Hand-over after the visit to the garden-centre chain, robotic lawn mower

They want a battery robotic mower for private lawns of up to 1,000 m², in the middle of the price range. Expect 10,000 a year. Their customers won't push a mower any more, but they do have children, pets, flower beds and rain.

**What it must do**
- Sweep 1,000 m² twice within a 14-hour day, charging included, inside a buried boundary wire that carries a signal.
- Cut at least 200 mm wide. The owner sets the height by hand, without tools, at least from 25 to 55 mm.
- Climb 20° slopes.
- Mow 40 minutes on a charge at a mean draw of 62 W, and recharge within an hour.
- Notice a bump from any side, and being lifted. The blades stop within 2 s of a lift or of the stop control. It will be type-tested to EN 50636-2-107.
- Live outdoors all season: IP44.
- Let the owner change blades with one hand tool, and carry the mower in one hand.

**What it must fit**
- The dock exists. Its hood takes 730 x 600 x 300 mm (length, width, height). Two contact arms stand 80 mm apart, 104 mm above the ground, and reach 51 mm back from the mower's foremost point. They give 25.2 V at up to 2.9 A.
- No more than 12.5 kg, for the carton and for the customer's back.

**Who makes it**
A plastics moulder that also assembles garden machines. It has no paint shop, and it assembles by hand with screwdrivers and small presses. Motors, cells and bearings are bought.

# The design

**1. What the lawn asks for**

Twice 1,000 m² is 2,000 m² swept. With 40 minutes' mowing to each hour on the dock, 14 hours leave 5.6 hours of cutting. At a cut of 220 mm that needs 2,000 / (5.6 × 3,600 × 0.22) = 0.45 m/s. I take 0.5 m/s.

I plan on 11.3 kg. On 20° the weight pulls back with 11.3 × 9.81 × sin 20° = 38 N. I allow 16 N for rolling in grass, so 54 N in all. The other loads are bumps at full speed, the whole 111 N weight on one wheel, and somebody grabbing the mower by its cover.

**2. Two driven wheels behind, two casters in front**

The rear wheels drive and steer by their difference in speed. Four driven wheels would grip better, but two more gear motors at 0.75 kg bring 11.3 kg to 12.8 kg, over the limit before their larger wheels are counted. A single caster would stand on the centre line, where the dock contacts and the wire receiver belong. Two casters, 320 mm apart, leave that room free. The battery lies low between the drives.

- **Torque:** on 200 mm wheels, 54 N × 0.1 m / 2 = 2.7 N·m each. A 25 W brushless motor with a 64:1 planetary gearbox is rated at 3.5 N·m at the wheel, with a 6 N·m peak. Its 3,100 rpm gives 48 rpm, or 0.51 m/s.
- **Bearings:** two 6001 bearings sit 22 mm apart between centres, and the wheel's middle is 25 mm beyond the outer one. With 111 N on one wheel, that bearing carries 111 × 47 / 22 = 237 N, about a tenth of its static rating.
- **Shaft:** stainless 303. Bending is 111 N × 25 mm = 2.8 N·m, or 16 MPa at 12 mm diameter. The gearbox stub, 7.88 mm across flats, sees about 62 MPa in torsion at the peak, taken as a round bar of that size.
- **Hub:** a sintered stainless hexagon takes the shaft's flats and the nut's clamp, so neither relies on plastic.

**3. Small blades that fold away**

A rigid steel bar, 220 x 40 x 2 mm, holds about 28 J at 3,000 rpm. A razor blade of 35 x 18 x 0.6 mm weighs about 2.5 g and carries about 1 J, and it swings back when it meets something hard. I use three, on pivots at 84 mm radius, so their tips run at 110 mm. Each pulls outward with about 23 N.

The blades turn on M4 shoulder screws. Their lock nuts are heat-staked into the disc, so one hexagon key changes a blade with the mower on its back. The M4 screws of blade motor, hub and disc are stainless, and so are the washer and seals under their heads: zinc-plated ones could rust and let the blade disc go. The blades' lock nuts must be ordered in stainless too; the model doesn't name it for them yet.

A 240 mm guard reaches 6 mm below the blades, and 3 mm below their screw heads. In front it is a comb with twelve 10 mm slots, which let grass in upright. A rib backs each tooth. The slots' upper corners have a 1.5 mm radius, since a crack from a sharp one could free a tooth beside the blades.

**4. Height is set at the cutter, not at the wheels**

Raising the chassis would carry the contacts up and down by 30 mm, and the dock's arms stay at 104 mm. So motor, disc and guard move together on a carrier. A knob turns a Tr18 x 4 acetal screw: ten turns give 20 to 60 mm. The thread climbs 4 mm in a 50 mm circumference, so it holds itself at any friction above 0.08.

One guide rod runs in two bushes and the other in a slot, so their spacing can't jam them. A ball detent clicks every millimetre, and a pin beside the knob shows the height. An EPDM bellows closes the hole in the chassis.

**5. The cover is the bump sensor**

Switches behind a front bumper miss a knock while reversing, and tell nothing of a lift. So the whole shell floats on four mounts: 8 mm each way, and 10 mm up. Each mount has a steel post in an acetal cup, which slides across in a shoe; the shoe slides fore and aft. The cup's foot is 46 mm long and is pushed 27.5 mm up, so it jams only above a friction of 23 / 27.5 = 0.84. A folded rubber boot centres it.

Each post carries a magnet over a three-axis Hall sensor inside the sealed roof. At full lift the four springs pull down with 4 × 7.2 = 29 N. With a shell of about 2.5 kg that makes 53 N, less than the chassis weighs, so a lift by the shell shows before the wheels leave the ground.

The red stop button presses a sealed switch that moves with the shell. One of its contacts cuts the motor bridges directly, without the processor.

**6. Energy and the dock**

62 W for 40 minutes is 41.3 Wh. Six 18650 cells of 1.9 Ah in series would just miss that: 21.6 V × 1.9 Ah = 41.04 Wh lasts 39.7 minutes when new, and less as the pack ages. So I take six of 2.5 Ah, of the same size and rated for charging at 2.9 A, which hold 54 Wh. Twelve of them would double the run, but 5 Ah at 2.9 A takes 103 minutes, over the hour allowed. The mower turns home after 40 minutes' mowing, to keep its recharge short.

The contacts are nickel-plated phosphor bronze, 0.5 mm thick. Their faces stand 48.7 mm behind the nose, so the dock's arms bend them by 2.3 mm. Ribs stop them at 3 mm.

**7. Keeping water out**

Tub and upper chassis are PP-GF30, closed by 16 screws on a 4 mm foam cord squeezed to 2.8 mm. Lip seals close the wheel and blade shafts, O-rings the drive flanges and the knob. A membrane plug lets the housing breathe.

**8. Making 10,000 a year without paint**

- **Shell:** injection-moulded ASA, which stands sunlight and is coloured through. Grey parts are textured, the white panels come from polished tools, and the panel screws enter from below.
- **Chassis, drive wheels, guard:** moulded PP-GF30. The tub's caster-bearing seats are bored afterwards, since moulding alone won't hold their fit.
- **Drive housings, forks, carrier, guide, disc, shoes:** moulded PA6-GF30, tougher than the PP. Bearing and rod seats are bored or reamed.
- **Posts, stems, axles, blade screws:** cold-headed stainless 304.
- **Blades:** blanked from 420 strip, hardened and ground.
- **Tyres:** TPE moulded over the wheels. Boots and bellows are pressed EPDM.
- **Guard's comb:** the mould's halves shut on each other there, on faces leaning 3.5°.
- **Bought:** motors, pack, bearings, seals, switches, display, standard fasteners.

**9. Boards and leads**

The main board lies at the rear. The wire receiver is in the nose, 118 mm ahead of the blade axis. The panel board sits under the rear lid, with four small Hall boards at the mounts. On the main board only the two wheel motors share a plug size. Two looms run along the tub's sides. The blade motor's lead has a loop for the stroke, and the stop switch's lead has loops for the floating shell.

**10. Order of assembly**

1. Press caster bearings and bushes into the tub; screw on the handle.
2. Fit bellows, guide with rods, then the carrier with motor and height screw.
3. Fit both wheel drives, then boards, contacts and looms.
4. Close the upper chassis with its panel; fit the knob.
5. Plug the battery outside its bay, then close the hatch.
6. Fit casters, wheels, guard, hub and disc.
7. Fit the four mounts, plug the stop lead, and snap the finished shell onto the posts.

For service, the battery is behind four screws.

**11. Check against the brief**

- Size: met, 655 x 535 x 270 mm under a hood for 730 x 600 x 300.
- Mass: 11.3 kg is planned against 12.5 kg. The handle's switch and deeper lugs come on top, so the sum has to be redone with them, and the first mower weighed.
- Cut and height: met, 220 mm against 200, and 20 to 60 mm by hand against 25 to 55.
- Area: 0.51 × 0.22 × 3,600 × 5.6 = about 2,250 m² a day before losses in turning; to be tested.
- 20° slope: torque met, 2.7 of the rated 3.5 N·m. Grip on wet grass is missed: with an estimated 60% of the weight on the drive wheels, holding alone needs a friction of 0.61. Wet grass seldom gives a tyre that much, so it needs deeper lugs, to be worked out from grip measured on wet turf. Ballast can't replace them: the 1.2 kg left below the limit, all of it over the axle, makes that 60% (0.6 × 11.3 + 1.2) / 12.5 = 64%, which still needs 0.57.
- 40 minutes: met, 54 Wh / 62 W = 52 minutes with a new, fully emptied pack, and still 40 when it has lost 23% of its capacity. A full day takes 14 × 60 / 100 = 8.4 charges, so whether the pack stays above that for a season has to be worked out from its cells' cycle life. The 62 W is to be tested.
- Recharge: an emptied pack takes 52 minutes at full current, which leaves too little of the hour for the taper. So the mower turns home after 40 minutes' mowing, which takes 1.9 Ah, or 40 minutes at full current; the taper at the end is to be tested.
- Dock: the mower fits under the hood, and with the shell centred the contacts bend by 2.3 of their 3 mm. The shell can shift by 8 mm: beyond 2.3 mm forward the contacts miss the arms, and beyond 0.7 mm back they sit on their ribs. How the mower comes to rest with its shell near the middle has to be worked out, and docking is to be tested.
- Bump and lift sensing, 2 s blade stop, IP44, EN 50636-2-107: to be tested. A lift by the handle is missed: it doesn't raise the shell on its posts, so there the main board's tilt sensor must notice it. That sensor has to let a 20° slope pass, so it misses the first 20° of a lift: the bar needs a sealed switch that stops the blades when gripped, and a lead for it. How a grip anywhere along the bar presses that switch, and how the lead enters the tub without letting water in, has to be worked out.
- Children: safety not shown. A small finger passes the comb's 10 mm slots, and the blade tips run about 10 mm behind the guard's outer face. If a child can reach that far under the shell, which has to be worked out, the slots must be narrower.
- One-tool blade change: met, with a 3 mm hexagon key. One-hand carrying: a handle is screwed to the tub; its strength is to be tested.
- Price: not costed.

Weak spots, some of them still open:
- The blades stay 158 mm inside each flank, so a strip along walls remains uncut. The chain has yet to be asked whether that will do.
- At 0.5 m/s the 8 mm float is used up in 16 ms, so a full-speed bump ends on the stops. The mower brings 0.5 × 11.3 × 0.5² = 1.4 J. The strength of posts, cups and shoes against that, and of the skirt's claws when the mower is grabbed by its cover, must be calculated before release.
- Some short inside corners in the skirt's hinge troughs and on the guard's shoulder stay sharp. On the guard, where a crack could free a tooth beside the blades, they must be rounded. How the radii at the ribs' roots can run on over the shoulder has to be worked out.

The model that follows doesn't have the handle's switch, the rounded corners on the guard's shoulder, the deeper lugs or the stainless steel for the blades' lock nuts. All four hold up its release.

design.py (build123d, millimetres) builds the pieces and their assembly, and ends with product, the parts list, where each made piece names the folder of its shop programs. Its other words: bodies: what moves as one, the first standing still; joins: how the copies of a body hold; joints: a tree, each at 0 in the pose drawn; stops: copies that meet at the end of a range; couples: gears, screws, belts and cables; followers: pushed along until they touch; rolls: how it runs on the floor; springs: their two ends; cables: drawn only; order: each copy with the way it comes from, and how far; show: about six seconds of the product at work; along: threaded on before the wire is fixed; yearly: how many are made in a year; spec: the ratings, loads, sizes and flows of such a product; lead: screwed in along its way; drives: what moves each axis; tools: tool points with their payload; unit: two parts of one bought reducer or screw. Part 1 of 4:

FILE: design.py
"""The nose points to -y; +x is the mower's own left."""

import math
from functools import cache

from build123d import *


DRAFT, FINE_DRAFT, SHUT_DRAFT = 1, 0.6, 3.5  # on walls; on ribs, bosses and cores; where the mould's halves shut on each other
CORNER_R, ROOT_R = 1.5, 0.8  # in moulded inside corners: between walls; at the roots of ribs and bosses
SIDES = (1, -1)

# ---------------------------------------------------------------- the shell
# Guide points of the skin's half sections, nose to tail, each from the foot to the crown
SECTIONS = [
    [(228, -249, 81), (217, -262, 81), (201, -274, 81), (181, -286, 81), (156, -296, 81), (125, -305, 81), (88, -311, 81), (45, -318, 81), (0, -321, 81)],
    [(238, -236, 81), (228, -250, 91), (213, -264, 101), (194, -276, 111), (170, -288, 120), (139, -297, 127), (99, -305, 131), (51, -312, 133), (0, -316, 134)],
    [(246, -218, 81), (238, -233, 101), (226, -248, 120), (209, -262, 136), (185, -274, 148), (152, -284, 157), (109, -292, 162), (57, -297, 165), (0, -300, 166)],
    [(252, -197, 81), (247, -211, 111), (237, -225, 135), (221, -237, 152), (196, -245, 165), (161, -252, 173), (116, -258, 181), (61, -261, 185), (0, -263, 187)],
    [(257, -169, 81), (253, -180, 117), (246, -190, 146), (229, -197, 165), (204, -202, 177), (169, -207, 190), (123, -211, 201), (65, -213, 209), (0, -214, 212)],
    [(260, -133, 81), (257, -139, 120), (249, -145, 153), (235, -148, 177), (210, -150, 191), (175, -154, 208), (129, -157, 223), (68, -158, 231), (0, -158, 235)],
    [(260, -90, 81), (255, -91, 119), (247, -94, 155), (235, -96, 185), (213, -96, 206), (179, -98, 223), (133, -100, 240), (71, -101, 249), (0, -101, 253)],
    [(257, -46, 81), (252, -45, 117), (243, -45, 152), (229, -46, 185), (211, -47, 214), (180, -47, 236), (136, -49, 252), (74, -49, 260), (0, -49, 264)],
    [(254, -6, 81), (249, -9, 117), (239, -7, 149), (224, -4, 180), (206, -3, 213), (181, -4, 242), (140, -6, 258), (77, -6, 265), (0, -7, 269)],
    [(257, 27, 81), (251, 15, 122), (239, 14, 155), (223, 24, 180), (205, 32, 210), (182, 32, 242), (145, 29, 261), (81, 27, 266), (0, 26, 271)],
    [(267, 54, 81), (258, 40, 131), (246, 36, 172), (232, 45, 196), (208, 58, 214), (185, 62, 240), (152, 58, 260), (86, 54, 267), (0, 53, 271)],
    [(276, 83, 81), (269, 73, 141), (252, 71, 188), (239, 76, 216), (214, 86, 226), (189, 90, 241), (157, 84, 259), (90, 81, 266), (0, 81, 270)],
    [(273, 121, 81), (273, 118, 146), (256, 118, 197), (239, 120, 230), (213, 123, 235), (187, 123, 248), (157, 116, 259), (92, 115, 262), (0, 116, 268)],
    [(274, 161, 81), (273, 165, 145), (254, 167, 195), (238, 168, 228), (210, 166, 234), (180, 166, 251), (151, 161, 252), (88, 160, 256), (0, 162, 261)],
    [(274, 192, 81), (265, 204, 137), (248, 210, 179), (237, 211, 208), (210, 209, 219), (176, 213, 236), (137, 213, 235), (78, 215, 242), (0, 215, 246)],
    [(263, 211, 81), (251, 230, 123), (244, 243, 156), (234, 245, 176), (209, 246, 192), (175, 258, 209), (129, 265, 216), (69, 267, 224), (0, 268, 227)],
    [(255, 228, 81), (245, 248, 109), (234, 262, 129), (221, 268, 142), (200, 276, 158), (169, 291, 176), (121, 300, 189), (63, 304, 197), (0, 305, 200)],
    [(248, 245, 81), (237, 261, 94), (222, 273, 103), (204, 283, 110), (184, 296, 121), (153, 307, 133), (109, 314, 143), (56, 319, 149), (0, 319, 151)],
    [(240, 257, 81), (230, 269, 81), (212, 280, 81), (190, 295, 81), (164, 306, 81), (131, 315, 81), (93, 320, 81), (48, 324, 81), (0, 324, 81)],
]
SILL = [(0, -327.5), (86, -320), (171, -296), (212, -272), (241, -239), (256, -196), (263, -140), (267, -40), (267.5, 70), (267.5, 170), (261, 222), (241, 260), (212, 286), (172, 306), (87, 324), (0, 327.5)]
RIM_Z, CREASE_Z = 67, 80  # the shell's lower edge, and its widest line
TUCK = 2.2  # the rim tucks in under the crease
SILL_IN, SILL_RISE = 24, 42  # the sill's slope up into the flank
ARCH_FACE = [(263.5, 60), (259, 135), (249, 215)]  # the wheel arch's flat face, as an arc (x, z)
SKIRT_WALL, BUMPER_WALL, PANEL_WALL = 3, 2.6, 2.5
DECK_DEPTH, DECK_WALL, DECK_TOP = 3, 2.8, 264.8  # the skirt runs on as a deck under the panels
GAP = 0.4  # from the middle of a seam to each panel
DECK_ROOT, EAR_ROOT = 36, 15  # inside corners longer than this are rounded: on the skirt's deck, and at its ears for the bumper
PANEL_HEEL, LONG_SEAM = 0.5, 600  # the radius under a side panel's edge; the side panels' seams alone are longer than this

CENTRE_SEAM = [(0, -294), (45, -291), (72, -285), (88, -276), (99, -260), (109, -229), (118, -195), (129, -130), (137, -45), (140, 50), (137, 125), (130, 180), (120, 218), (111, 233), (98, 240), (52, 247), (0, 249)]
SIDE_SEAM = [(124, -250, 181), (130, -210, 198), (140, -135, 225), (147, -45, 248), (150, 50, 258), (147, 125, 256), (140, 180, 244), (132, 225, 229), (130, 255, 215), (138, 277, 198), (162, 283, 183), (194, 271, 174), (218, 255, 172), (231, 241, 177), (236, 226, 188), (236, 204, 205), (234, 176, 219), (233, 143, 225), (231, 114, 224), (232, 86, 215), (235, 62, 200), (236, 42, 186), (235, 17, 179), (236, -30, 174), (239, -95, 171), (237, -143, 168), (230, -180, 167), (218, -208, 166), (203, -230, 166), (184, -247, 166), (163, -260, 166), (144, -269, 167), (133, -270, 169), (125, -263, 175)]
STRIP_ENDS = [(90, -264), (130, -253), (170, -150), (170, 150), (140, 222), (110, 218)]  # the field in which a strip fills the room between two panels
BUMPER_SEAM = [(-213, 176), (-226, 128.5), (-206, 127.7), (-201, 126.5), (-196, 123.5), (-191, 118), (-167, 82), (-166, 40)]  # in side view (y, z)
LIP_Z, LIP_IN, LIP_BACK, LIP_TUCK = 127.5, 7.5, 3, 3.5  # the bumper's lip: its top, its lean all round and at the nose, and its tuck
LIP_TILT, CHIN_TILT = 1, 2.7  # its top and its foot rise toward the nose
SLOT_Z, BROW_Z, SLOT_KNEE, SLOT_Y, SLOT_HALF = 89, 119, 126, -300, 65  # floor, roof, cheeks' top, throat and half width of the charging slot
SLOT_SLANT, SLOT_BEVEL, SLOT_TWIST = 39, 29, 0.04  # its cheeks: degrees in front view and in plan, and added slope for each mm forward
BUMPER_SCREWS, BUMPER_SCREW_Z = [(135, -282), (203, -243)], 113
LIGHT_AT, LIGHT_SIZE, LIGHT_SEAT, LIGHT_FOOT = (0, -176), (4, 28), 216, 182  # the status light's guide
BEZEL_W, BEZEL_H = 2, 0.9  # the raised rim round it

WELL_DEPTH, WELL_D, WELL_FLOOR = 15, 8, 2.5  # each panel boss stands in a well of the deck
SIDE_BOSSES = [(152, -238), (192, -160), (170, -50), (172, 70), (170, 170), (162, 245)]
NOSE_BOSSES = [(55, -255), (95, -160), (52, -138)]  # the last holds the panel down beside the height lid's stop
STRIP_BOSSES = [(112, -250), (133, -145), (143, -20), (143, 100), (133, 192)]

LID_SEAMS = [(-125, 245), (72, 270)]  # where each lid's front edge crosses the crown (y, z)
SCARF, LID_GAP, LID_OPEN = 25, 1.3, 100  # open, each lid leans past its top centre
FINGER_NOTCHES, FINGER_NOTCH = [(s * 118, 70) for s in SIDES], (24, 20, 6)  # lift the height lid
FINGER_POCKETS, FINGER_POCKET, FINGER_FLOOR = [(s * 116.5, 238) for s in SIDES], (20, 36, 8), 207  # in the skirt, under the panel lid's rear corners
HINGE_AHEAD, HINGE_DROP = 30, 23  # gooseneck hinges turn under the panel ahead of their lid
HINGES = [(y - HINGE_AHEAD, z - HINGE_DROP) for y, z in LID_SEAMS]
PIN_D, PIN_L, PIN_HOLE, TROUGH_HALF = 4, 80, 4.2, 31.5
PIN_SCREWS = [(s * 16, -5.5) for s in SIDES]
NECK_T, NECK_R, NECK_W, NECK_SPOKE = 2, 39, 9, 22 - LID_OPEN  # sheet, inner radius, width and spoke angle of a gooseneck
NECK_WEB, NECK_TOP, NECK_SCREWS = (40, 75), 8, [(s * 20, y) for y in (46, 68) for s in SIDES]
CATCHES = [(85, 40), (80, 212)]  # each lid's magnet catch

BUTTON_PLAN = [(0, 250.5), (50, 248.5), (97, 242), (102, 260), (90, 273), (46, 280), (0, 282)]
BUTTON_RIDGE = [(0, 261), (44, 260), (82, 256), (87, 262), (80, 267), (42, 271), (0, 272)]
BUTTON_Z, BUTTON_WAIST, BUTTON_TOP, BUTTON_WALL = 206, 226, 240, 2.2
BUTTON_PIVOT, BUTTON_PRESS = (222, 221), 4.8
POCKET_Z, SURROUND_Z = 201, 217
POCKET_BAY, POCKET_BAY_Y = (104, 22), 254.5  # under the lid the pocket's front wall leans further, beside the window for the button's arms
BUTTON_STALKS, PUSHER_GAP = [(s * 58, 264) for s in SIDES], 0.8
STOP_AT, STOP_THREAD, STOP_HEAD, STOP_TRAVEL, STOP_DEPTH = (0, 266), 16, (16, 20), 3.5, 16  # the stop switch stands in the button's pocket, and floats with it
STALK_Z, SLEEVE_L, BUTTON_SEAT = 213.5, 15, 221  # where the stalks end, their spacers, and the springs' seats
MAGNET_D, MAGNET_T, MAGNET_SEAT = 8, 3, 8.1  # bonded in

# ---------------------------------------------------------------- the shell's four mounts
MOUNTS = [(s * x, y) for x, y in ((98, -92), (104, 170)) for s in SIDES]
FLOAT, LIFT = 8, 10  # the shell gives this far each way, and upward
FOOT, FOOT_T, SHOE_T, SHOE_WALL = 46, 2.8, 5, 3  # pushed 27.5 above the roof, a foot this long would cock only at a friction of 0.84
SHOE_PLAY = 1  # across the retainer, with room for the shoe to swell in the wet
SHOE_GATE = (5, 0.5)  # width and depth of the notch that sinks the gate's vestige
CUP_D, CUP_H, CUP_TOP, CUP_COLLAR, CUFF_Z = 20.5, 25, 2.5, 23, (7, 11)  # two collars hold the boot's cuff
RETAINER_H, RETAINER_EAR = 7.5, 42
BOOT_SEAT, BOOT_Z, BOOT_WALL, BOOT_LIP = 53, (5.7, 7.2, 9.2, 24), 1.3, 2  # the retainer's hole; the boot's foot, its groove from and to, and its top
POST_D, POST_NECK, POST_FLANGE, POST_FOOT, POST_TOP = 10, 8, 16, (1.5, 4.5), 48
SOCKET_Z, SOCKET_FLOOR, SOCKET_D = 194, 3, 26  # each post passes the floor of a deep well of the deck
CLAW_W, CLAW_T, CLAW_H, CLAW_BARB = 7, 2, 14, 0.8  # two claws on that floor catch under the post's head
GROMMET_HOLE, GROMMET_PANEL, GROMMET_LIP, BAY_HOLE = 12, 3, 2, 15  # the battery lead's plug passes the larger hole

# ---------------------------------------------------------------- the chassis
TUB_PLAN, TUB_R = [(105, -225), (138, -168), (138, 40), (155, 70), (155, 215), (105, 268)], 20
WALL, CASE_WALL = 3, 3.5
TUB_Z, FRONT_FLOOR, REAR_FLOOR, FLOOR_STEP = 150, 100, 52, 72
GROOVE_Z, GROOVE_W, CORD_D, CORD_SQUEEZED, RIM_OUT = 144, 5.2, 4, 2.8, 10.7
ROOF_Z = 165
CASE_SCREWS = [(s * x, y) for x, y in ((84, -238), (151, -150), (151, -60), (151, 22), (168, 80), (168, 202), (139, 251), (50, 281)) for s in SIDES]
BAY_Y, BAY, BAY_TOP = 135, (62, 92), 100  # the battery's bay, open downward
HATCH, HATCH_T, HATCH_RIB, GASKET_T, HATCH_GASKET = (100, 114), 2.5, 6, 3, 2.1
HATCH_SCREWS = [(s * 43, BAY_Y + t * 38) for s in SIDES for t in SIDES]
BAY_GROMMET, PACK_AT, PACK, PAD_T = (13, BAY_Y + 36), (0, BAY_Y - 6, 55), (57.2, 72, 38.8), 7
CELL_D, CELL_L = 18.4, 65  # 18650 cells
SWITCH_AT, SWITCH_HOLE, BREATHER_AT = (128, 198), 20, (-128, 198)
JACK_AT, JACK_TOP, JACK_PLUG = (30, 220), 13, (15, 25, 24)  # the stop switch's lead enters by a sealed M12 socket; its angled plug's size, outlet height and reach
HANDLE_W, HANDLE_Y, HANDLE_TOP, HANDLE_BAR = 140, (218, 272, 311), 66, 16  # the carrying handle: where its tongue, its frame and its bar end
HANDLE_SCREWS = [(s * 58, y) for y in (228, 256) for s in SIDES]
HANDLE_ARM_Y, HANDLE_LEDGE = 300, 5  # the tongue's two arms run on under the frame, and stand out of it on each side
HANDLE_RIBS, HANDLE_RIB, HANDLE_RAMP = (51.5, 69.5), (2.4, 6), (12, 1.5)  # ribs under each arm: x; thickness and depth; their ramps' length and land
CLIPS, CLIP_Z, CLIP_REACH = [(s * 112, y) for y in (-135, 35) for s in SIDES], 115, 12
NOSE_Y, NOSE_GROMMET_Y, NOSE_GROMMET_Z = -237, -227.6, 126  # the face that takes the contact holder
HOLDER_SCREWS = [(s * 36, 131) for s in SIDES]
CONTACT_Z, CONTACT_H, CONTACT_T = 104, 20, 0.5
CONTACT_FOOT, CONTACT_SCREW_X = -252, 13
CONTACT_START, CONTACT_LEGS, CONTACT_BENDS = 6, (14, 22, 3, 12), ((66, 2), (-66, 8), (-90, 2))  # straights, and bends as (angle, radius)
CONTACT_STOP = (44, 9.3)  # ribs under each contact's tip end its travel after 3, well short of its yield at 5 (x, height over its seat)
GUARD_POST_X, GUARD_POST_Y, GUARD_POST_Z = 56, -275, (87, 123)

# ---------------------------------------------------------------- wheel drives, measured outward from the tub's collar
AXLE_Y, WHEEL_D, COLLAR_X, COLLAR_D = 138, 200, 166, 62
AXLE_Z = WHEEL_D / 2
DRIVE_SCREWS = [(s * 38, t * 27) for s in SIDES for t in SIDES]
HOUSING_T, SPIGOT, HOUSING_NOSE = 3.5, 12, 32
GEAR_D, GEAR_L, MOTOR_L, GEAR_FLANGE, GEAR_PCD, GEAR_RATIO = 42, 42, 54, (59, 4), 51, 64
DRIVE_BEARINGS, DRIVE_SEAL = (-8, 14), 25  # two 6001 bearings and a 12 x 30 x 7 seal
DRIVE_SEATS = [(27.92, DRIVE_BEARINGS[0], DRIVE_BEARINGS[0] + 8), (27.92, DRIVE_SEAL, DRIVE_BEARINGS[1]), (29.85, HOUSING_NOSE, DRIVE_SEAL)]  # bored: size, mouth, floor
SHAFT_D, SHAFT_COLLAR, SHAFT_ENDS = 12, 15, (-22, 67)
STUB_D, STUB_FLATS, HUB_FLATS, SHAFT_THREAD = 10, 8, 8.5, 8
STUB_PLAY, HUB_PLAY = 0.12, 0.04  # off the shaft's flats: in the gearbox's output, and in the core that the nut clamps
WAVE_T, CIRCLIP_Z, STUB_Z, OUTPUT_Z = 0.7, -9.7, -11.3, -12.3  # a wave washer takes up the bearings' stack; the circlip, the stub's shoulder and the gearbox's output face
WHEEL_HUB, TREAD = (34, 55), (24, 62)
SHAFT_SHOULDER = WHEEL_HUB[1] - 0.5  # the nut clamps the wheel's metal core on the shaft's step
CORE_AF, CORE_FLANGE = 17, (25, 2.5)  # that core is a hexagon with a flange
WHEEL_MID = sum(TREAD) / 2
RIM_D, TYRE_T, LUGS, SPOKES = 176, 6, 24, 8

# ---------------------------------------------------------------- casters
CASTER_AT, CASTER_POSE, TRAIL = (160, -209), -25, 25
CASTER_D, CASTER_W = 80, 44
FORK_HALF, FORK_T, CROWN_Z = 26, 4.2, 84
STEM_FIT, GROUND_FIT = 0.08, -0.02  # a stem in its fork; stems and axles in their bearings
STEM_D, STEM_TOP, STEM_BEARING, AXLE_D = 8, 156, 101, 6
CASTER_HUB, AXLE_HEAD, AXLE_SPACER, STEM_CLIP = 22, 29.8, 4, 153.1
STEM_SEAT, CASTER_SEAT = (21.93, STEM_BEARING, STEM_BEARING + 7), (18.93, CASTER_HUB, CASTER_HUB - 6)  # bored: size, mouth, floor

# ---------------------------------------------------------------- cutting unit, measured from the blades' plane
DISC_Y = -62
CUT, CUT_LOW, CUT_HIGH, CUT_SET = 220, 20, 60, 40
BLADE, BLADE_EYE, BLADE_BEVEL, BLADES = (35, 18, 0.6), 9, 20, 3
PIVOT_R = CUT / 2 - (BLADE[0] - BLADE_EYE)
SHOULDER_D, SHOULDER_L, BLADE_HOLE, BLADE_HEAD, BLADE_SOCKET, DISC_RIM = 6, 3.5, 6.3, (12, 2.8), (3, 2), 0.8
BLADE_NUT, BLADE_NUT_Z, BLADE_THREAD = (7, 5), DISC_RIM + 2.5, 6.7  # a lock nut lies in a pocket on top of the disc
STAKE_PUNCH, STAKE_LIP = (9.5, 0.3), (6.7, 3.3, 3.7)  # a hot punch (across, deep) stakes each pocket's rim over its nut; that lip's bore, and its underside over the nut's foot
BLADE_RELIEF = (3.1, 1)  # under the thread's root, so that the shoulder draws tight on its nut
DISC_D, DISC_SEAT, DISC_PCD, GUARD_D = 190, 8, 32, 240
GUARD_DROP, COMB_SLOTS, COMB_STEP, COMB_SLOT = 6, 12, 9, (10, 10)  # the guard's skirt reaches under the blades and their screws; in front, slots (width, top) let the grass in upright
GUARD_RIB, COMB_RIB = 2, (6, 7, 88)  # the ribs' thickness on the guard's top; a tooth's rib: how far it stands out in front and on top, and where it runs out
HUB_FLANGE, HUB_PILOT, HUB_Z, HUB_BORE, KEY, KEY_L, KEYWAY = (42, 5), 16, (5, 22), 8, 2, 8, 2.06
CUP_FLOOR, CUP_OD, ARM_Z, ARM_TOP, NUT_Z, LEAD_NOTCH, BLADE_SEAL = 24, 68, 117, 141, 125, 106, 26  # the carrier
NOTCH_W = 13  # of the carrier's notch for the motor's lead
BLADE_MOTOR, MOTOR_SEAT, MOTOR_PCD, GUARD_PCD = (57, 62), 34, 40, 47
CHIMNEY_D, CHIMNEY_Z, BELLOWS_LIP, BELLOWS_BEAD, BELLOWS_SQUEEZED, FOLDS = 100, 120, 1.55, 2.05, 1.6, 5
GUIDE_Z = CHIMNEY_Z + BELLOWS_SQUEEZED
GUIDE_SCREWS = [(61 * math.cos(math.radians(a)), 61 * math.sin(math.radians(a))) for a in (10, 60, 120, 170, 235, 305)]
RODS, ROD_D, ROD_SEAT, BUSH_SEAT, ROD_Z, ROD_L = [(s * 40, 33) for s in SIDES], 8, 7.97, 10, 125.3, 80
ROD_SLOT = (9.6, 8.2)  # the first rod runs in two bushes, the second in a slot that takes up their spacing
GAUGE_AT, GAUGE_PIN, GAUGE_SEAT, GAUGE_STEP = (-41, 14), (4, 60), 8, 5  # a pin on the carrier shows the height on a stepped scale
GAUGE_REAMED, GAUGE_CORED = (3.97, GAUGE_SEAT - 0.2), (3.6, 9.5)  # the plain pin's seat (size, depth): its chamfer stops on the step between the two
GAUGE_GRIP = 3.6  # the bore of the greased grommet that seals on that pin
LOW_STOP, HIGH_STOP = CUT_LOW + ARM_Z - 1, CUT_HIGH + ARM_TOP + 1
LEAD_Y, LEAD_D, LEAD_PITCH, LEAD_BORE, JOURNAL_D, JOURNAL_FLAT, LEAD_TOP = 52, 18, 4, 9, 10, 3.5, 230
LEAD_ROOT, LEAD_FLATS, LEAD_Z, NUT_THREAD, NUT_LUGS = 13.5, 13.2, (144, 201), 132, (-125, -35, 55, 145)  # Tr18 x 4; where the nut's four lugs begin
TOWER_PLAN, TOWER_Z = [(18, -41), (57, -8), (57, 72)], 209
LEAD_SHOULDER = TOWER_Z - CASE_WALL - 0.5
KNOB_D, KNOB_Z, KNOB_TOP, FLUTES = 44, 213, 260, 12
DETENT_BALL, DETENT_R, DETENT_DEPTH, DETENT_SEAT, NOTCHES = 5, 15, 0.8, 226, 4

# ---------------------------------------------------------------- boards and panel
PCB = 1.6
MAIN_BOARD, MAIN_AT = (210, 66), (0, 222, 75)
MAIN_HOLES = [(x, y) for x in (-100, 0, 100) for y in (-28, 28)]
MAIN_SOCKETS = {"right motor": (8, -72, -25), "blade motor": (9, 28, -24), "left motor": (8, 72, -25), "front": (6, -72, 25), "panel": (7, -30, 25),
                "battery": (3, -22, -24), "switch": (2, 80, 24), "charge": (5, 58, 24)}  # (ways, x, y): each job has a size of its own
FRONT_BOARD, FRONT_AT = (150, 36), (0, -180, 113)
FRONT_HOLES, FRONT_SOCKETS = [(x, y) for x in (-70, 70) for y in (-12, 12)], {"main": (6, 0, 10)}
HALL_BOARD, HALL_HOLES, HALL_SENSOR, HALL_Z = (34, 22), [(s * 12.5, -5) for s in SIDES], -6, 152.4
HALL_SOCKETS = {"panel": (4, 0, 6)}
PANEL_Y, PANEL_TOWER, PANEL_Z = 147, (128, 98), 222
PANEL_BOARD, PANEL_BOARD_Z = (112, 82), 210
PANEL_HOLES = [(s * 51, t * 22) for s in SIDES for t in SIDES]
PANEL_SOCKETS = {"mount 1": (4, 40, -35), "mount 2": (4, -40, -35), "mount 3": (4, 42, 35), "mount 4": (4, -42, 35), "stop": (6, -22, 35), "light": (4, 0, -35), "main": (7, 8, 35)}
COVER, COVER_T, COVER_SEAT, MAT_T, MAT_BEAD, MAT_SQUEEZED = (122, 92), 3.5, 3.4, 1.4, 2, 1.55
BEAD_HALF, BEAD_Y = 48, (-33, 9, 32)  # the keypad's sealing beads go round the display and round the keys
COVER_SCREWS = [*[(x, s * 40) for x in (-55, 0, 55) for s in SIDES], *[(s * 55, BEAD_Y[1]) for s in SIDES]]
DISPLAY, DISPLAY_Y, DISPLAY_VIEW, DISPLAY_PINS = (66, 38, 5), -12, (58, 28), (8, 0, 4)
KEYS, KEY_D = [(x, 21) for x in (-37.5, -22.5, -7.5, 7.5, 22.5, 37.5)], 10
VH, XH = (3.96, 8.5, 9.4, 1.7), (2.5, 5.75, 7, 1)  # JST plugs for 10 A and 3 A: pitch, depth, height, hole
PLUGS = {2: VH, 3: VH, 4: XH, 5: VH, 6: XH, 7: XH, 8: XH, 9: VH}  # by their ways
PLUG_PROUD = 2.5

# ---------------------------------------------------------------- springs (outside, wire, fitted, free, coils) and standard parts
BUTTON_SPRING = (12, 0.8, BUTTON_SEAT - POCKET_Z, 29, 6)
LIFT_SPRING = (13.4, 0.8, CUP_H - CUP_TOP - POST_FOOT[1], 24, 4)
DETENT_SPRING = (4.8, 0.55, DETENT_SEAT - (TOWER_Z - DETENT_DEPTH + DETENT_BALL / 2 + 1.7), 18, 9)
BEARINGS = {608: (8, 12.5, 22, 7), 6001: (12, 17.1, 28, 8), 626: (6, 10.2, 19, 6)}  # bore, inner ring, outside, width
E_CLIPS = {5: (5, 11, 0.7), 7: (7, 14, 0.9), 8: (8, 16, 1)}  # DIN 6799: groove, outside, thickness
PAN_HEADS = {2.9: (5.5, 2.4), 3.5: (6.6, 2.9), 4.2: (8, 3.5)}
LAND, REAMER_SHORT = 2.9, 0.55  # the straight part of a moulded seat; what a reamer leaves of a blind one
PILOT = {2.9: 2.3, 3.5: 2.8, 4.2: 3.4}  # holes for thread-forming screws


# ================================================================ features
def slope(degrees):
    return math.tan(math.radians(degrees))


def polar(r, degrees):
    return r * math.cos(math.radians(degrees)), r * math.sin(math.radians(degrees))


def ring(r, count, start=0):
    return [polar(r, start + k * 360 / count) for k in range(count)]


def both_sides(points):
    return [(s * p[0], *p[1:]) for p in points for s in SIDES]


def whole(half):
    """A closed outline from its half on the +x side."""
    return [*half, *[(-p[0], *p[1:]) for p in half[::-1] if p[0]]]


def outline(points, radius=0, grow=0):
    """A flat face with rounded corners, grown all round."""
    face = Face(Wire.make_polygon(points))
    face = face.fillet_2d(radius, face.vertices()) if radius else face
    return Face(face.outer_wire().offset_2d(grow, kind=Kind.ARC if radius else Kind.INTERSECTION)) if grow else face


def oblong(w, l, radius=0):
    return outline([(w / 2, -l / 2), (w / 2, l / 2), (-w / 2, l / 2), (-w / 2, -l / 2)], radius)


def drawn(face, z0, z1, draft=0):
    """The face at z0, drawn to z1; it narrows on its way."""
    face = Pos(0, 0, z0) * (face if face.normal_at().Z * (z1 - z0) > 0 else -face)
    return Solid.extrude_taper(face, (0, 0, z1 - z0), draft) if draft else Solid.extrude(face, (0, 0, z1 - z0))


def turned(profile):
    return Solid.revolve(Face(Wire.make_polygon([(r, 0, z) for r, z in profile])), 360, Axis.Z)


def across(profile, x0, x1):
    """A side view (y, z), drawn from x0 to x1."""
    return Solid.extrude(Face(Wire.make_polygon([(x0, y, z) for y, z in profile])), (x1 - x0, 0, 0))


def at_levels(edges, *levels):
    """Those that lie level at one of these heights."""
    return [edge for edge in edges if any(all(abs((edge @ t).Z - z) < 0.001 for t in (0, 0.3, 1)) for z in levels)]


def rounded(solid, z, radius):
    """With its edges at that height rounded."""
    return solid.fillet(radius, at_levels(solid.edges(), z)) if radius else solid


def corners(part, turn):
    """The sharp edges of a solid: its outside (1) or inside (-1) corners."""
    sides = {}
    for face in part.faces():
        for edge in face.edges():
            sides.setdefault(edge, []).append((face.normal_at(edge @ 0.5), edge % 0.5))
    return ShapeList(edge for edge, ((first, way), *others) in sides.items() for second, _ in others if first.get_angle(second) > 30 and turn * first.cross(second).dot(way) > 0)


def inside_corners(part):
    return corners(part, -1)


class Pad(BasePartObject):
    """A drafted pad or pocket, full size at z0, with a radius round its end."""

    def __init__(self, face, z0, z1, draft=DRAFT, mode=Mode.ADD, radius=0):
        super().__init__(rounded(drawn(face, z0, z1, draft), z1, radius), mode=mode)


class Boss(BasePartObject):
    """A drafted boss or cored hole, d across at z0, with a radius round its end."""

    def __init__(self, d, z0, z1, draft=FINE_DRAFT, mode=Mode.ADD, radius=0):
        super().__init__(rounded(turned([(0, z0), (d / 2, z0), (d / 2 - abs(z1 - z0) * slope(draft), z1), (0, z1)]), z1, radius), mode=mode)


class Round(Boss):
    """A plain cylinder or hole from z0 to z1."""

    def __init__(self, d, z0, z1, mode=Mode.ADD):
        super().__init__(d, z0, z1, 0, mode)


class Turned(BasePartObject):
    """A profile (r, z), revolved."""

    def __init__(self, profile, mode=Mode.ADD):
        super().__init__(turned(profile), mode=mode)


class Pilot(Turned):
    """The cored hole for a thread-forming screw, with its lead-in at z0."""

    def __init__(self, screw, z0, z1):
        r, way = PILOT[screw] / 2, math.copysign(1, z1 - z0)
        super().__init__([(0, z0), (r + 0.45, z0), (r + 0.05, z0 + 0.4 * way), (r + 0.05 - abs(z1 - z0) * slope(FINE_DRAFT), z1), (0, z1)], Mode.SUBTRACT)


class Seat(Turned):
    """A seat for a bearing, bush, pin or seal, with its lead-in at z0: straight, or drafted down to a straight land."""

    def __init__(self, d, z0, z1, lead=0.4, land=0):
        way, r = math.copysign(1, z1 - z0), d / 2
        mouth = r + bool(land) * (abs(z1 - z0) - lead - land) * slope(DRAFT)
        super().__init__([(0, z0), (mouth + lead, z0), (mouth, z0 + way * lead), *[(r, z1 - way * land)] * bool(land), (r, z1), (0, z1)], Mode.SUBTRACT)


CUT_OUT, KEEP = Mode.SUBTRACT, Mode.INTERSECT


# ================================================================ the skin
def faired(points):
    """Points on the smooth curve that the given ones guide, twice as close."""
    fine = [points[0]]
    for k in range(1, len(points)):
        fine += [(points[k - 1] + points[k]) / 2, (points[k - 1] + 6 * points[k] + points[k + 1]) / 8 if k < len(points) - 1 else points[k]]
    return [fine[0], *[(a + 4 * b + c) / 6 for a, b, c in zip(fine, fine[1:], fine[2:])], fine[-1]]


@cache
def skin(depth=0):
    """The shell's outer form, or what lies deeper than depth under it: a loft through the faired sections."""
    rows = [faired([Vector(p) for p in whole(row)]) for row in SECTIONS]
    rows = list(zip(*[faired(line) for line in zip(*rows)]))
    last, far = len(rows) - 1, len(rows[0]) - 1

    def sunk(i, j):
        normal = (rows[min(i + 1, last)][j] - rows[max(i - 1, 0)][j]).cross(rows[i][min(j + 1, far)] - rows[i][max(j - 1, 0)])
        if i in (0, last) and j in (0, far):
            normal = (rows[i][abs(j - 1)] - rows[abs(i - 1)][j]).cross(Vector(0, 0, 1))
        if i in (0, last) or j in (0, far):
            normal = Vector(normal.X, normal.Y)
        return rows[i][j] - normal.normalized() * math.copysign(depth, normal.dot(rows[i][j] - Vector(0, 0, CREASE_Z)))

    dome = Shell.make_loft([Wire([Edge.make_spline([sunk(i, j) for j in range(far + 1)], parameters=list(range(far + 1)))]) for i in range(last + 1)]).face()
    return Solid(Shell([dome, Face(dome.outer_wire())]))


@cache
def height(x, y):
    return max(point.Z for point, _ in skin().find_intersection_points(Axis((abs(x), y, 0), (0, 0, 1))))


@cache
def flank(depth=0):
    """The skin with both wheel arches faced off."""
    arc = Edge.make_three_point_arc(*[(x - depth, 0, z) for x, z in ARCH_FACE])
    ends = [arc @ 1, Vector(300, 0, (arc @ 1).Z), Vector(300, 0, (arc @ 0).Z), arc @ 0]
    cutter = Solid.extrude(Face(Wire([arc, *[Edge.make_line(a, b) for a, b in zip(ends, ends[1:])]])), (0, 280, 0))
    return skin(depth).cut(cutter, cutter.mirror(Plane.YZ))


def grown(points, by):
    """A closed run of plan points, counter-clockwise, moved outward."""
    points = [Vector(p.X, p.Y) for p in map(Vector, points)]
    ways = [(p - a).normalized() + (b - p).normalized() for a, p, b in zip(points[-1:] + points, points, points[1:] + points[:1])]
    return [p + Vector(w.Y, -w.X).normalized() * by for p, w in zip(points, ways)]


def spaced(points, count):
    """Evenly spaced points on the closed curve through the given ones."""
    curve = Edge.make_spline([*points, points[0]], tangents=[(Vector(points[1]) - Vector(points[-1])).normalized()] * 2, scale=False)
    return [curve @ (k / count) for k in range(count)]


def closed(points):
    ends = [(points[1] - points[-1]) / 2, (points[0] - points[-2]) / 2]
    return Wire([Edge.make_spline(points, ends, periodic=True, parameters=list(range(len(points) + 1)), scale=False)])


@cache
def seam(name):
    if name == "centre":
        return spaced(whole(CENTRE_SEAM), 100)
    dome = skin().faces().sort_by(SortBy.AREA)[-1]
    return [dome.closest_points(p)[0] for p in spaced(SIDE_SEAM[::-1], 100)]


def field(name, grow):
    """All that lies over and under a panel's outline, grown all round."""
    return drawn(Face(closed(grown(seam(name), grow))), 100, 300)


def strip_field(grow):
    return drawn(outline(STRIP_ENDS, grow=grow), 100, 300)


def top_field(grow):
    """All that the white panels and the strips cover."""
    side, strip = field("side", grow), strip_field(grow)
    return [field("centre", grow), side, strip, side.mirror(Plane.YZ), strip.mirror(Plane.YZ)]


def sill_ring(inset, z, tilt=0, back=0):
    """The shell's plan, drawn in, and closed by a chord: the skirt's part of it, or, with a tilt up to the nose, the bumper's."""
    plan = spaced(whole(SILL), 60)
    run = [*range(-13, 14)] if tilt else [*range(7, 54)]
    points = [(p.X, p.Y + back, z + (BUMPER_SEAM[-2][0] - p.Y) * slope(tilt)) for p in map(grown(plan, -inset).__getitem__, run)]
    return Wire([Edge.make_spline(points, parameters=list(range(len(points)))), Edge.make_line(points[-1], points[0])])


def ahead_of(line, grow):
    """All that lies ahead of a line in side view."""
    side = outline([*line, (-420, line[-1][1]), (-420, line[0][1])], grow=grow)
    return Solid.extrude(Plane.YZ.offset(-300) * side, (600, 0, 0))


def nose_field(grow):
    """Where the bumper lies on the skirt."""
    top, foot = BUMPER_SEAM[:2]
    return ahead_of([(top[0], 300), top, tuple(2 * b - a for a, b in zip(top, foot))], grow)


def behind_seam(k, gap):
    """All that lies behind a lid's scarfed front edge."""
    y, z = LID_SEAMS[k]
    return across([(y + gap + (z - h) * slope(SCARF), h) for h in (300, 100)] + [(400, 100), (400, 300)], -200, 200)


def well_floor(x, y):
    return round(height(x, y)) - WELL_DEPTH


def troughs():
    return [Pos(0, y, z) for y, z in (*HINGES, BUTTON_PIVOT)]


def button_face(grow):
    return outline(whole(BUTTON_PLAN), grow=grow)


# ================================================================ shell pieces
# Each is what lies both in its outside, which the mould's cavity forms, and in its inside, which the core forms.
def panel_wells():
    return in_wells(both_sides(SIDE_BOSSES + NOSE_BOSSES + STRIP_BOSSES))


def claws():
    """What stands on a well's floor, before the post's hole parts it in two."""
    return drawn(oblong(CLAW_W, SOCKET_D), SOCKET_Z, SOCKET_Z + CLAW_H, SHUT_DRAFT) & turned([(0, SOCKET_Z), (POST_D / 2 + 0.3 + CLAW_T, SOCKET_Z), (POST_D / 2 + CLAW_T - 0.2, SOCKET_Z + CLAW_H), (0, SOCKET_Z + CLAW_H)])


def root_radii(form):
    """The skirt, or its outside or inside, with a radius where wells, pocket, troughs and ears hang from it, and where it steps down to the panels and the bumper."""
    sloping = inside_corners(form).filter_by(GeomType.BSPLINE).filter_by(lambda edge: edge.bounding_box().size.Z > 0.1)
    return form.fillet(ROOT_R, sloping.filter_by(lambda edge: edge.length > (EAR_ROOT if edge.center().Y < BUMPER_SEAM[1][0] else DECK_ROOT)))


def pin_bed():
    """A hinge pin's bed. Its sides lean, since the mould's halves shut on them where the arms pass."""
    floor, top = -PIN_D / 2, 30
    half = lambda z: PIN_D / 2 + 0.05 + z * slope(SHUT_DRAFT)
    return drawn(oblong(PIN_L + 1, 12), top, floor, FINE_DRAFT) & across([(s * half(z), z) for s, z in ((-1, floor), (1, floor), (1, top), (-1, top))], -PIN_L, PIN_L)


@cache
def skirt_outside():
    with BuildPart() as recess:
        add([*top_field(GAP), nose_field(GAP)])
        add(skin(DECK_DEPTH), mode=CUT_OUT)
    with BuildPart() as wells:
        Pad(button_face(2.2), 250, POCKET_Z)
        with Locations((0, POCKET_BAY_Y)):
            Pad(oblong(*POCKET_BAY), 250, POCKET_Z, SHUT_DRAFT)
        fillet(at_levels(corners(wells.part, 1), POCKET_Z), ROOT_R)
        with Locations(*panel_wells()):
            Boss(WELL_D + 1, 25, 0, DRAFT, radius=ROOT_R)
        with Locations(*in_wells(CATCHES)):
            Boss(18, 25, 0, DRAFT, radius=CORNER_R)
        with Locations(*MOUNTS):
            Boss(SOCKET_D, DECK_TOP, SOCKET_Z, DRAFT, radius=CORNER_R)
            add(claws(), mode=CUT_OUT)
        with Locations(*FINGER_POCKETS):
            Pad(oblong(*FINGER_POCKET), 245, FINGER_FLOOR, radius=CORNER_R)
        with Locations(*troughs()):
            with Locations((0, -5.8)):
                Pad(oblong(2 * TROUGH_HALF - 4.4, 15, 1), 30, PIN_D / 2, FINE_DRAFT)
            add(pin_bed())
            with Locations(*PIN_SCREWS):
                Boss(PILOT[3.5] + 0.1, PIN_D / 2 + 0.5, -8)
    with BuildPart() as outside:
        add(flank())
        add(Solid.make_loft([sill_ring(-SILL_IN / 2, CREASE_Z - SILL_RISE / 2), sill_ring(SILL_IN, CREASE_Z + SILL_RISE)], ruled=True))
        Pad(button_face(7.5).cut(Pos(0, 202) * oblong(300, 96)).face(), POCKET_Z - 4, SURROUND_Z, 9)  # the stop button's surround
        add(recess.part, mode=CUT_OUT)
        add(wells.part, mode=CUT_OUT)
        split(bisect_by=Plane.XY.offset(DECK_TOP), keep=Keep.BOTTOM)  # a flat for the sprue
    return outside.part


@cache
def skirt_inside():
    (seam_y, seam_z), (knee_y, knee_z) = BUMPER_SEAM[1:3]
    r, foot, tip = POST_D / 2, SOCKET_Z - SOCKET_FLOOR, SOCKET_Z + CLAW_H
    with BuildPart() as deck:
        add([*top_field(GAP + DECK_WALL), nose_field(GAP + DECK_WALL)])
        add(skin(DECK_DEPTH + DECK_WALL), mode=CUT_OUT)
    with BuildPart() as room:
        add(flank(SKIRT_WALL))
        add(Solid.make_loft([sill_ring(3.4, 45), sill_ring(4, CREASE_Z - 0.5), sill_ring(SILL_IN + 3.5, CREASE_Z + SILL_RISE)], ruled=True))
        add(deck.part, mode=CUT_OUT)
    with BuildPart() as windows:
        for place, reach in zip(troughs(), (NECK_WEB[1] + 4, NECK_WEB[1] + 4, 31)):  # for the hinges' arms
            with Locations(place * Pos(0, (reach - 7) / 2)):
                Pad(oblong(PIN_L + 6, reach + 7, 3), -30, 40, FINE_DRAFT)
        with Locations((0, PANEL_Y + 3)):
            Pad(oblong(PANEL_TOWER[0] + 16, PANEL_TOWER[1] - 2, 12), 230, 280)
        with Locations((0, DISC_Y + LEAD_Y - 11)):  # room for a hand round the knob, and a view of the scale
            Pad(oblong(KNOB_D + 84, KNOB_D + 46, 20), 240, 280)
        with Locations(*[(x, y - 8) for x, y in FINGER_NOTCHES]):
            Pad(oblong(FINGER_NOTCH[0], FINGER_NOTCH[1] + 14, 4), 240, 280)
    with BuildPart() as underside:  # all that hangs under the deck
        Pad(button_face(4.8), 250, POCKET_Z - WELL_FLOOR)
        with Locations((0, POCKET_BAY_Y)):
            Pad(oblong(*[size + 2 * WELL_FLOOR for size in POCKET_BAY]), 250, POCKET_Z - WELL_FLOOR, SHUT_DRAFT)
        add(windows.part, mode=CUT_OUT)
        with Locations(*BUTTON_STALKS):
            Round(9.4, POCKET_Z - WELL_FLOOR - 1, POCKET_Z + 1, CUT_OUT)
        with Locations(STOP_AT):
            Round(STOP_THREAD + 0.3, POCKET_Z - WELL_FLOOR - 1, POCKET_Z + 1, CUT_OUT)
        with Locations(*FINGER_POCKETS):
            Pad(oblong(*[size + 2 * WELL_FLOOR for size in FINGER_POCKET[:2]], FINGER_POCKET[2] + WELL_FLOOR), 245, FINGER_FLOOR - WELL_FLOOR)
        with Locations(*panel_wells()):
            Boss(WELL_D + 5.6, 25, -WELL_FLOOR, DRAFT)
            Round(3.3, -WELL_FLOOR - 1, 1, CUT_OUT)
        with Locations(*in_wells(CATCHES)):
            Boss(22.6, 25, -MAGNET_T - 1.2, DRAFT)
            Round(MAGNET_SEAT, -MAGNET_T - 2, -1.2, CUT_OUT)
        with Locations(*MOUNTS):
            Boss(SOCKET_D + 2 * WELL_FLOOR, DECK_TOP, SOCKET_Z - SOCKET_FLOOR, DRAFT)
            Turned([(0, foot - 1), (r + 1.3, foot - 1), (r + 1.3, foot), (r + 0.3, foot + 1), (r + 0.15, tip - 3.5), (r - CLAW_BARB, tip - 0.6), (r - CLAW_BARB, tip + 1), (0, tip + 1)], CUT_OUT)
        with Locations(*troughs()):
            with Locations((0, -5.5)):
                Pad(oblong(2 * TROUGH_HALF + 0.5, 20.4), 26, -0.6, FINE_DRAFT)
            Pad(oblong(2 * TROUGH_HALF - 0.4, 8.6), 0, -4.5, FINE_DRAFT)
            with Locations(*both_sides([(PIN_L / 2 + 1.2, 0)])):  # cheeks that shut the pin in
                Pad(oblong(5.6, 9.6), 26, -4.5, FINE_DRAFT)
            with Locations(*PIN_SCREWS):
                Boss(7.4, 0, -10)
        with Locations(*[(x, y + 1.55) for x, y in both_sides(BUMPER_SCREWS)]):  # forked ears for the bumper's screws
            Pad(oblong(18, 4.1), 172, BUMPER_SCREW_Z - 5, 0.5)
            Pad(oblong(4.1, 12), BUMPER_SCREW_Z - 6, BUMPER_SCREW_Z + 2, mode=CUT_OUT)
    with BuildPart() as inside:
        add(Solid.make_loft([sill_ring(TUCK, RIM_Z), sill_ring(-3 * TUCK, RIM_Z + 4 * (CREASE_Z - RIM_Z))], ruled=True))
        Pad(oblong(620, 740), CREASE_Z + 25, 290, 0)
        add(ahead_of([(seam_y - 150, seam_z + (seam_z - knee_z) * 150 / (knee_y - seam_y)), *BUMPER_SEAM[2:]], GAP), mode=CUT_OUT)
        add([room.part, windows.part], mode=CUT_OUT)
        add(underside.part)
        with Locations(Pos(*LIGHT_AT) * Pos(0, -1)):
            Pad(oblong(11, LIGHT_SIZE[1] + 7, 2), 205, 245, FINE_DRAFT, CUT_OUT)
    return inside.part


def shell_piece(outside, inside):
    with BuildPart() as piece:
        add(inside)
        add(outside, mode=KEEP)
    return piece.part


def make_skirt():
    return root_radii(shell_piece(skirt_outside(), skirt_inside()))

def funnel(depth):
    """The charging slot's way through the lip, which flares toward the nose, more at the top than at the floor."""
    def mouth(y):
        out = SLOT_Y + 0.7 * depth - y
        floor, half = SLOT_Z - depth - out * slope(DRAFT), SLOT_HALF + depth + out * slope(SLOT_BEVEL)
        knee = half + (SLOT_KNEE - floor) * (slope(SLOT_SLANT) + out * SLOT_TWIST)
        face = Face(Wire.make_polygon([(x, y, z) for x, z in whole([(half, floor), (knee, SLOT_KNEE), (knee + 45, SLOT_KNEE + 20)])]))
        return face.fillet_2d(14, face.vertices().sort_by(Axis.Z)[:4]).outer_wire()

    return Solid.make_loft([mouth(SLOT_Y + 3 - depth), mouth(SLOT_Y - 32)], ruled=True)


def bumper_form(depth):
    """The bumper's face, or what lies deeper than depth behind it: the skin down to the slot's brow, and the proud lip."""
    rings = [(LIP_TUCK + depth + depth / 3, RIM_Z - depth, CHIN_TILT), (depth, CREASE_Z, CHIN_TILT), (LIP_IN + depth, LIP_Z - depth / 2, LIP_TILT, LIP_BACK), (LIP_IN + 14 + depth, LIP_Z + 12 - depth, LIP_TILT, LIP_BACK)]
    with BuildPart() as lip:
        add(Solid.make_loft([sill_ring(*ring) for ring in rings], ruled=True))
        add(funnel(depth), mode=CUT_OUT)
    with BuildPart() as form:
        add(skin(depth))
        split(bisect_by=Plane((0, SLOT_Y, BROW_Z + depth), z_dir=(0, slope(DRAFT), 1)))
        add(lip.part)
    return form.part


@cache
def bumper_outside():
    return bumper_form(0)


@cache
def bumper_inside():
    with BuildPart() as room:
        add(bumper_form(BUMPER_WALL))
        fillet(corners(room.part, 1).filter_by(lambda edge: edge.center().Y < SLOT_Y and SLOT_Z - 2 * BUMPER_WALL < edge.center().Z < BROW_Z + 3 * BUMPER_WALL), CORNER_R)  # behind the charging slot's edges
        with Locations(*[Pos(x, y, BUMPER_SCREW_Z) * Rot(90, 0, 0) for x, y in both_sides(BUMPER_SCREWS)]):
            add(turned([(PILOT[3.5] / 2 + 0.1, 0), (3.5, 0), (3.95, 45), (PILOT[3.5] / 2 - 0.35, 45)]), mode=CUT_OUT)
    with BuildPart() as inside:
        add(ahead_of([(BUMPER_SEAM[0][0], 290), *BUMPER_SEAM], -GAP))
        add(top_field(GAP), mode=CUT_OUT)
        Pad(oblong(440, 110).moved(Pos(0, -285)), 45, 150, 0)
        add(room.part, mode=CUT_OUT)
    return inside.part


def make_bumper():
    return shell_piece(bumper_outside(), bumper_inside())


def panel_room(bosses):
    """What lies under a panel, less its screw bosses (x, y, foot)."""
    with BuildPart() as room:
        add(skin(PANEL_WALL))
        with Locations(*bosses):
            Turned([(PILOT[2.9] / 2 + 0.05, 0), (2.9, 0), (3.15, 24), (PILOT[2.9] / 2 - 0.2, 24)], CUT_OUT)
    return room.part


def in_wells(points):
    return [(x, y, well_floor(x, y)) for x, y in points]


def hinge_stops(k):
    """Pegs under the panel ahead of a lid, which its open gooseneck meets."""
    (y, z), rise = HINGES[k], math.radians(NECK_SPOKE + LID_OPEN)
    foot = z + 22 * math.tan(rise) + NECK_W / 2 / math.cos(rise)
    return [Pos(s * (TROUGH_HALF + 0.5 + NECK_T / 2), y + 21) * drawn(oblong(6.3, 2.3), foot + 12, foot, FINE_DRAFT) for s in SIDES]


@cache
def side_panel_inside():
    with BuildPart() as inside:
        add(field("side", -GAP))
        add(panel_room(in_wells(SIDE_BOSSES)), mode=CUT_OUT)
        fillet(corners(inside.part, 1).sort_by(Axis.Z).filter_by(lambda edge: edge.length > LONG_SEAM)[0], PANEL_HEEL)  # no feather edge where the panel is steep
    return inside.part


@cache
def make_left_panel():
    return shell_piece(skin(), side_panel_inside())


def make_right_panel():
    return mirror(make_left_panel(), Plane.YZ)


@cache
def strip_inside():
    with BuildPart() as inside:
        add(strip_field(-GAP))
        add([field("side", GAP), field("centre", GAP)], mode=CUT_OUT)
        add(panel_room(in_wells(STRIP_BOSSES)), mode=CUT_OUT)
    return inside.part


@cache
def make_left_strip():
    return shell_piece(skin(), strip_inside())


def make_right_strip():
    return mirror(make_left_strip(), Plane.YZ)


@cache
def scarfed_skin(k):
    """The skin of the panel ahead of lid k, whose rear edge slopes under that lid."""
    y, z = LID_SEAMS[k]
    return skin() - (behind_seam(k, -LID_GAP / 2) - skin(PANEL_WALL + 0.6))


def light_slot(grow=0):
    return Pos(*LIGHT_AT) * drawn(oblong(LIGHT_SIZE[0] + 2 * grow, LIGHT_SIZE[1] + 2 * grow, 1.5 + grow), LIGHT_SEAT, LIGHT_SEAT + 30, FINE_DRAFT)


@cache
def nose_panel_inside():
    with BuildPart() as room:
        add(panel_room(in_wells(both_sides(NOSE_BOSSES))))
        add(hinge_stops(0), mode=CUT_OUT)
        with Locations(LIGHT_AT):
            Pad(oblong(LIGHT_SIZE[0] + 3.6, LIGHT_SIZE[1] + 3.6, 3), LIGHT_SEAT + 24, LIGHT_SEAT, FINE_DRAFT, CUT_OUT)
    with BuildPart() as inside:
        add(field("centre", -GAP))
        add(behind_seam(0, 4), mode=CUT_OUT)
        add(room.part, mode=CUT_OUT)
        add(light_slot(), mode=CUT_OUT)
    return inside.part


@cache
def nose_panel_outside():
    rim = Pos(*LIGHT_AT) * drawn(oblong(LIGHT_SIZE[0] + 2 * BEZEL_W + 1.2, LIGHT_SIZE[1] + 2 * BEZEL_W + 1.2, 1.5 + BEZEL_W + 0.6), LIGHT_SEAT, LIGHT_SEAT + 24, 2 * DRAFT)
    return scarfed_skin(0) + (rim & Pos(0, 0, BEZEL_H) * skin())


def make_nose_panel():
    return shell_piece(nose_panel_outside(), nose_panel_inside())


def make_light_guide():
    with BuildPart() as guide:
        add(light_slot(-0.04))
        add(skin(), mode=KEEP)
        with Locations(LIGHT_AT):
            Pad(oblong(LIGHT_SIZE[0] + 3, LIGHT_SIZE[1] + 3, 2), LIGHT_SEAT, LIGHT_SEAT - 2)
            Pad(oblong(LIGHT_SIZE[0], 16, 1), LIGHT_SEAT - 2, LIGHT_FOOT, FINE_DRAFT)
    return guide.part


@cache
def lid_inside(k):
    (y, z), (cx, cy) = HINGES[k], CATCHES[k]
    with BuildPart() as room:
        add(panel_room([(x, y + dy, z + NECK_TOP) for x, dy in NECK_SCREWS]))
        with Locations((cx, cy, well_floor(cx, cy))):  # the catch's magnet seat
            Turned([(MAGNET_SEAT / 2, 0), (5.5, 0), (5.75, 22), (3.3, 22), (3.5, MAGNET_T), (MAGNET_SEAT / 2, MAGNET_T)], CUT_OUT)
        if k == 0:
            add(hinge_stops(1), mode=CUT_OUT)
    with BuildPart() as inside:
        add(field("centre", -GAP))
        add(behind_seam(k, LID_GAP / 2), mode=KEEP)
        if k == 0:
            add(behind_seam(1, 4), mode=CUT_OUT)
            with Locations(*FINGER_NOTCHES):
                Pad(oblong(*FINGER_NOTCH), 240, 280, mode=CUT_OUT)
        add(room.part, mode=CUT_OUT)
    return inside.part


def make_height_lid():
    return shell_piece(scarfed_skin(1), lid_inside(0))


def make_panel_lid():
    return shell_piece(skin(), lid_inside(1))


def button_form(depth):
    """The button's outside, or its core, whose top edge is broken."""
    top = BUTTON_TOP - depth
    ridge = [(BUTTON_RIDGE, depth / 2 - 0.8, top - 1.1), (BUTTON_RIDGE, depth, top)] if depth == BUTTON_WALL else [(BUTTON_RIDGE, depth / 2, top)]
    rings = [(BUTTON_PLAN, depth, BUTTON_Z - depth), (BUTTON_PLAN, depth + 0.5, BUTTON_WAIST - depth / 3), *ridge]
    return Solid.make_loft([Pos(0, 0, z) * outline(whole(plan), 4, -inset).outer_wire() for plan, inset, z in rings], ruled=True)


def make_stop_button():
    (y, z), roof, foot = BUTTON_PIVOT, BUTTON_TOP - BUTTON_WALL, POCKET_Z + STOP_HEAD[1] + PUSHER_GAP
    with BuildPart() as stalks:
        with Locations(*BUTTON_STALKS):
            Boss(6.4, roof + 1, STALK_Z)
            Pad(oblong(13, 2), roof + 1, BUTTON_SEAT, FINE_DRAFT)
            Pilot(2.9, STALK_Z, roof - 0.3)
        with Locations(STOP_AT):  # presses the stop switch
            Boss(11.8, roof + 1, foot)
            Boss(8, foot, roof - 0.3, mode=CUT_OUT)
        add(drawn(button_face(5), BUTTON_WAIST, BUTTON_TOP) - button_form(BUTTON_WALL / 2), mode=CUT_OUT)
    with BuildPart() as button:
        add(button_form(0))
        with Locations(*both_sides([(TROUGH_HALF + 2.8, y + 12.5)])):  # arms to the pivot
            Pad(oblong(3.8, 35), BUTTON_Z, z + 4.5, FINE_DRAFT)
        with Locations(Pos(0, y, z) * Rot(0, 90, 0)):
            Round(PIN_D + 0.25, -PIN_L, PIN_L, CUT_OUT)
        add(button_form(BUTTON_WALL), mode=CUT_OUT)
        add(stalks.part)
    return button.part


def neck_face():
    """A gooseneck's arm round its pivot, up to where it bends into the web."""
    top, (front, back) = NECK_TOP - 2 * NECK_T, NECK_WEB
    with BuildSketch() as arm:
        Circle(NECK_R + NECK_W)
        Circle(NECK_R, mode=CUT_OUT)
        Polygon((0, 0), polar(80, NECK_SPOKE), (80, 0), (80, -4), (20, -4), align=None, mode=KEEP)
        with Locations(Rot(0, 0, NECK_SPOKE)):
            Rectangle(NECK_R + NECK_W, NECK_W, align=(Align.MIN, Align.CENTER))
        Circle(NECK_R + NECK_W, mode=KEEP)
        Polygon((front, top), (front, 0), (NECK_R + 0.2, -5), (NECK_R + 6, -13), (56, -5), (back, 0), (back, top), align=None)
        Circle(PIN_D / 2 + 3.2)
        fillet(arm.vertices().filter_by(lambda v: v.Y < -25), 1)
        Circle(PIN_HOLE / 2, mode=CUT_OUT)
    return arm.face()


def make_gooseneck():
    inner, (front, back) = TROUGH_HALF + 0.5, NECK_WEB
    with BuildPart() as neck:
        with BuildSketch(Plane.XZ.offset(-front)):
            with Locations((0, NECK_TOP - 10)):
                RectangleRounded(2 * (inner + NECK_T), 20, 2 * NECK_T)
                RectangleRounded(2 * inner, 20 - 2 * NECK_T, NECK_T, mode=CUT_OUT)
        extrude(amount=front - back)
        split(bisect_by=Plane.XY.offset(NECK_TOP - 2 * NECK_T))
        for x in (inner, -inner - NECK_T):
            extrude(Plane.YZ.offset(x) * neck_face(), NECK_T, (1, 0, 0))
        with Locations(*NECK_SCREWS):
            Round(3.3, 0, NECK_TOP + 1, CUT_OUT)
    return neck.part


def spring(outer, wire, length):
    with BuildPart() as coil:
        Round(outer, 0, length)
        Round(outer - 2 * wire, 0, length, CUT_OUT)
    return coil.part


def make_button_spring():
    return spring(*BUTTON_SPRING[:3])


# ================================================================ the shell's mounts, measured from the chassis' roof
def make_shoe():
    """Slides fore and aft in the retainer; the cup slides sideways under it. Both run in silicone grease."""
    travel = FOOT + 2 * FLOAT
    with BuildPart() as shoe:
        Pad(oblong(travel + 2 * SHOE_WALL, FOOT + 2 * SHOE_WALL, 3), 0, SHOE_T, FINE_DRAFT, radius=CORNER_R)
        with Locations((0, FOOT / 2 + SHOE_WALL)):
            Pad(oblong(SHOE_GATE[0], 2 * SHOE_GATE[1]), 0, SHOE_T, -FINE_DRAFT, CUT_OUT)
        Pad(oblong(travel, FOOT + 0.4, 1), 0, FOOT_T + 0.2, 0, CUT_OUT)
        Pad(oblong(CUP_COLLAR + 2 * FLOAT + 1, CUP_COLLAR + 1, 10), 0, SHOE_T, 0, CUT_OUT)
    return shoe.part


def make_retainer():
    pocket, (_, under, top, _), room = FOOT + 2 * SHOE_WALL + 2 * FLOAT, BOOT_Z, BOOT_SEAT + 2 * BOOT_LIP + 1
    with BuildPart() as retainer:
        Pad(oblong(pocket + 6, pocket + 6, 5), 0, RETAINER_H, radius=2 * CORNER_R)
        Pad(oblong(12, 2 * RETAINER_EAR + 11, 5), 0, WALL)
        fillet(inside_corners(retainer.part), ROOT_R)
        Boss(room + 4, RETAINER_H, top)
        Pad(oblong(pocket + SHOE_PLAY, pocket, 2), 0, SHOE_T + 0.2, FINE_DRAFT, CUT_OUT, CORNER_R)
        Boss(room, 0, under, mode=CUT_OUT)  # for the boot's lower lip
        Round(BOOT_SEAT, under, top, CUT_OUT)
        with Locations((0, RETAINER_EAR), (0, -RETAINER_EAR)):
            Round(3.9, 0, WALL, CUT_OUT)
    return retainer.part
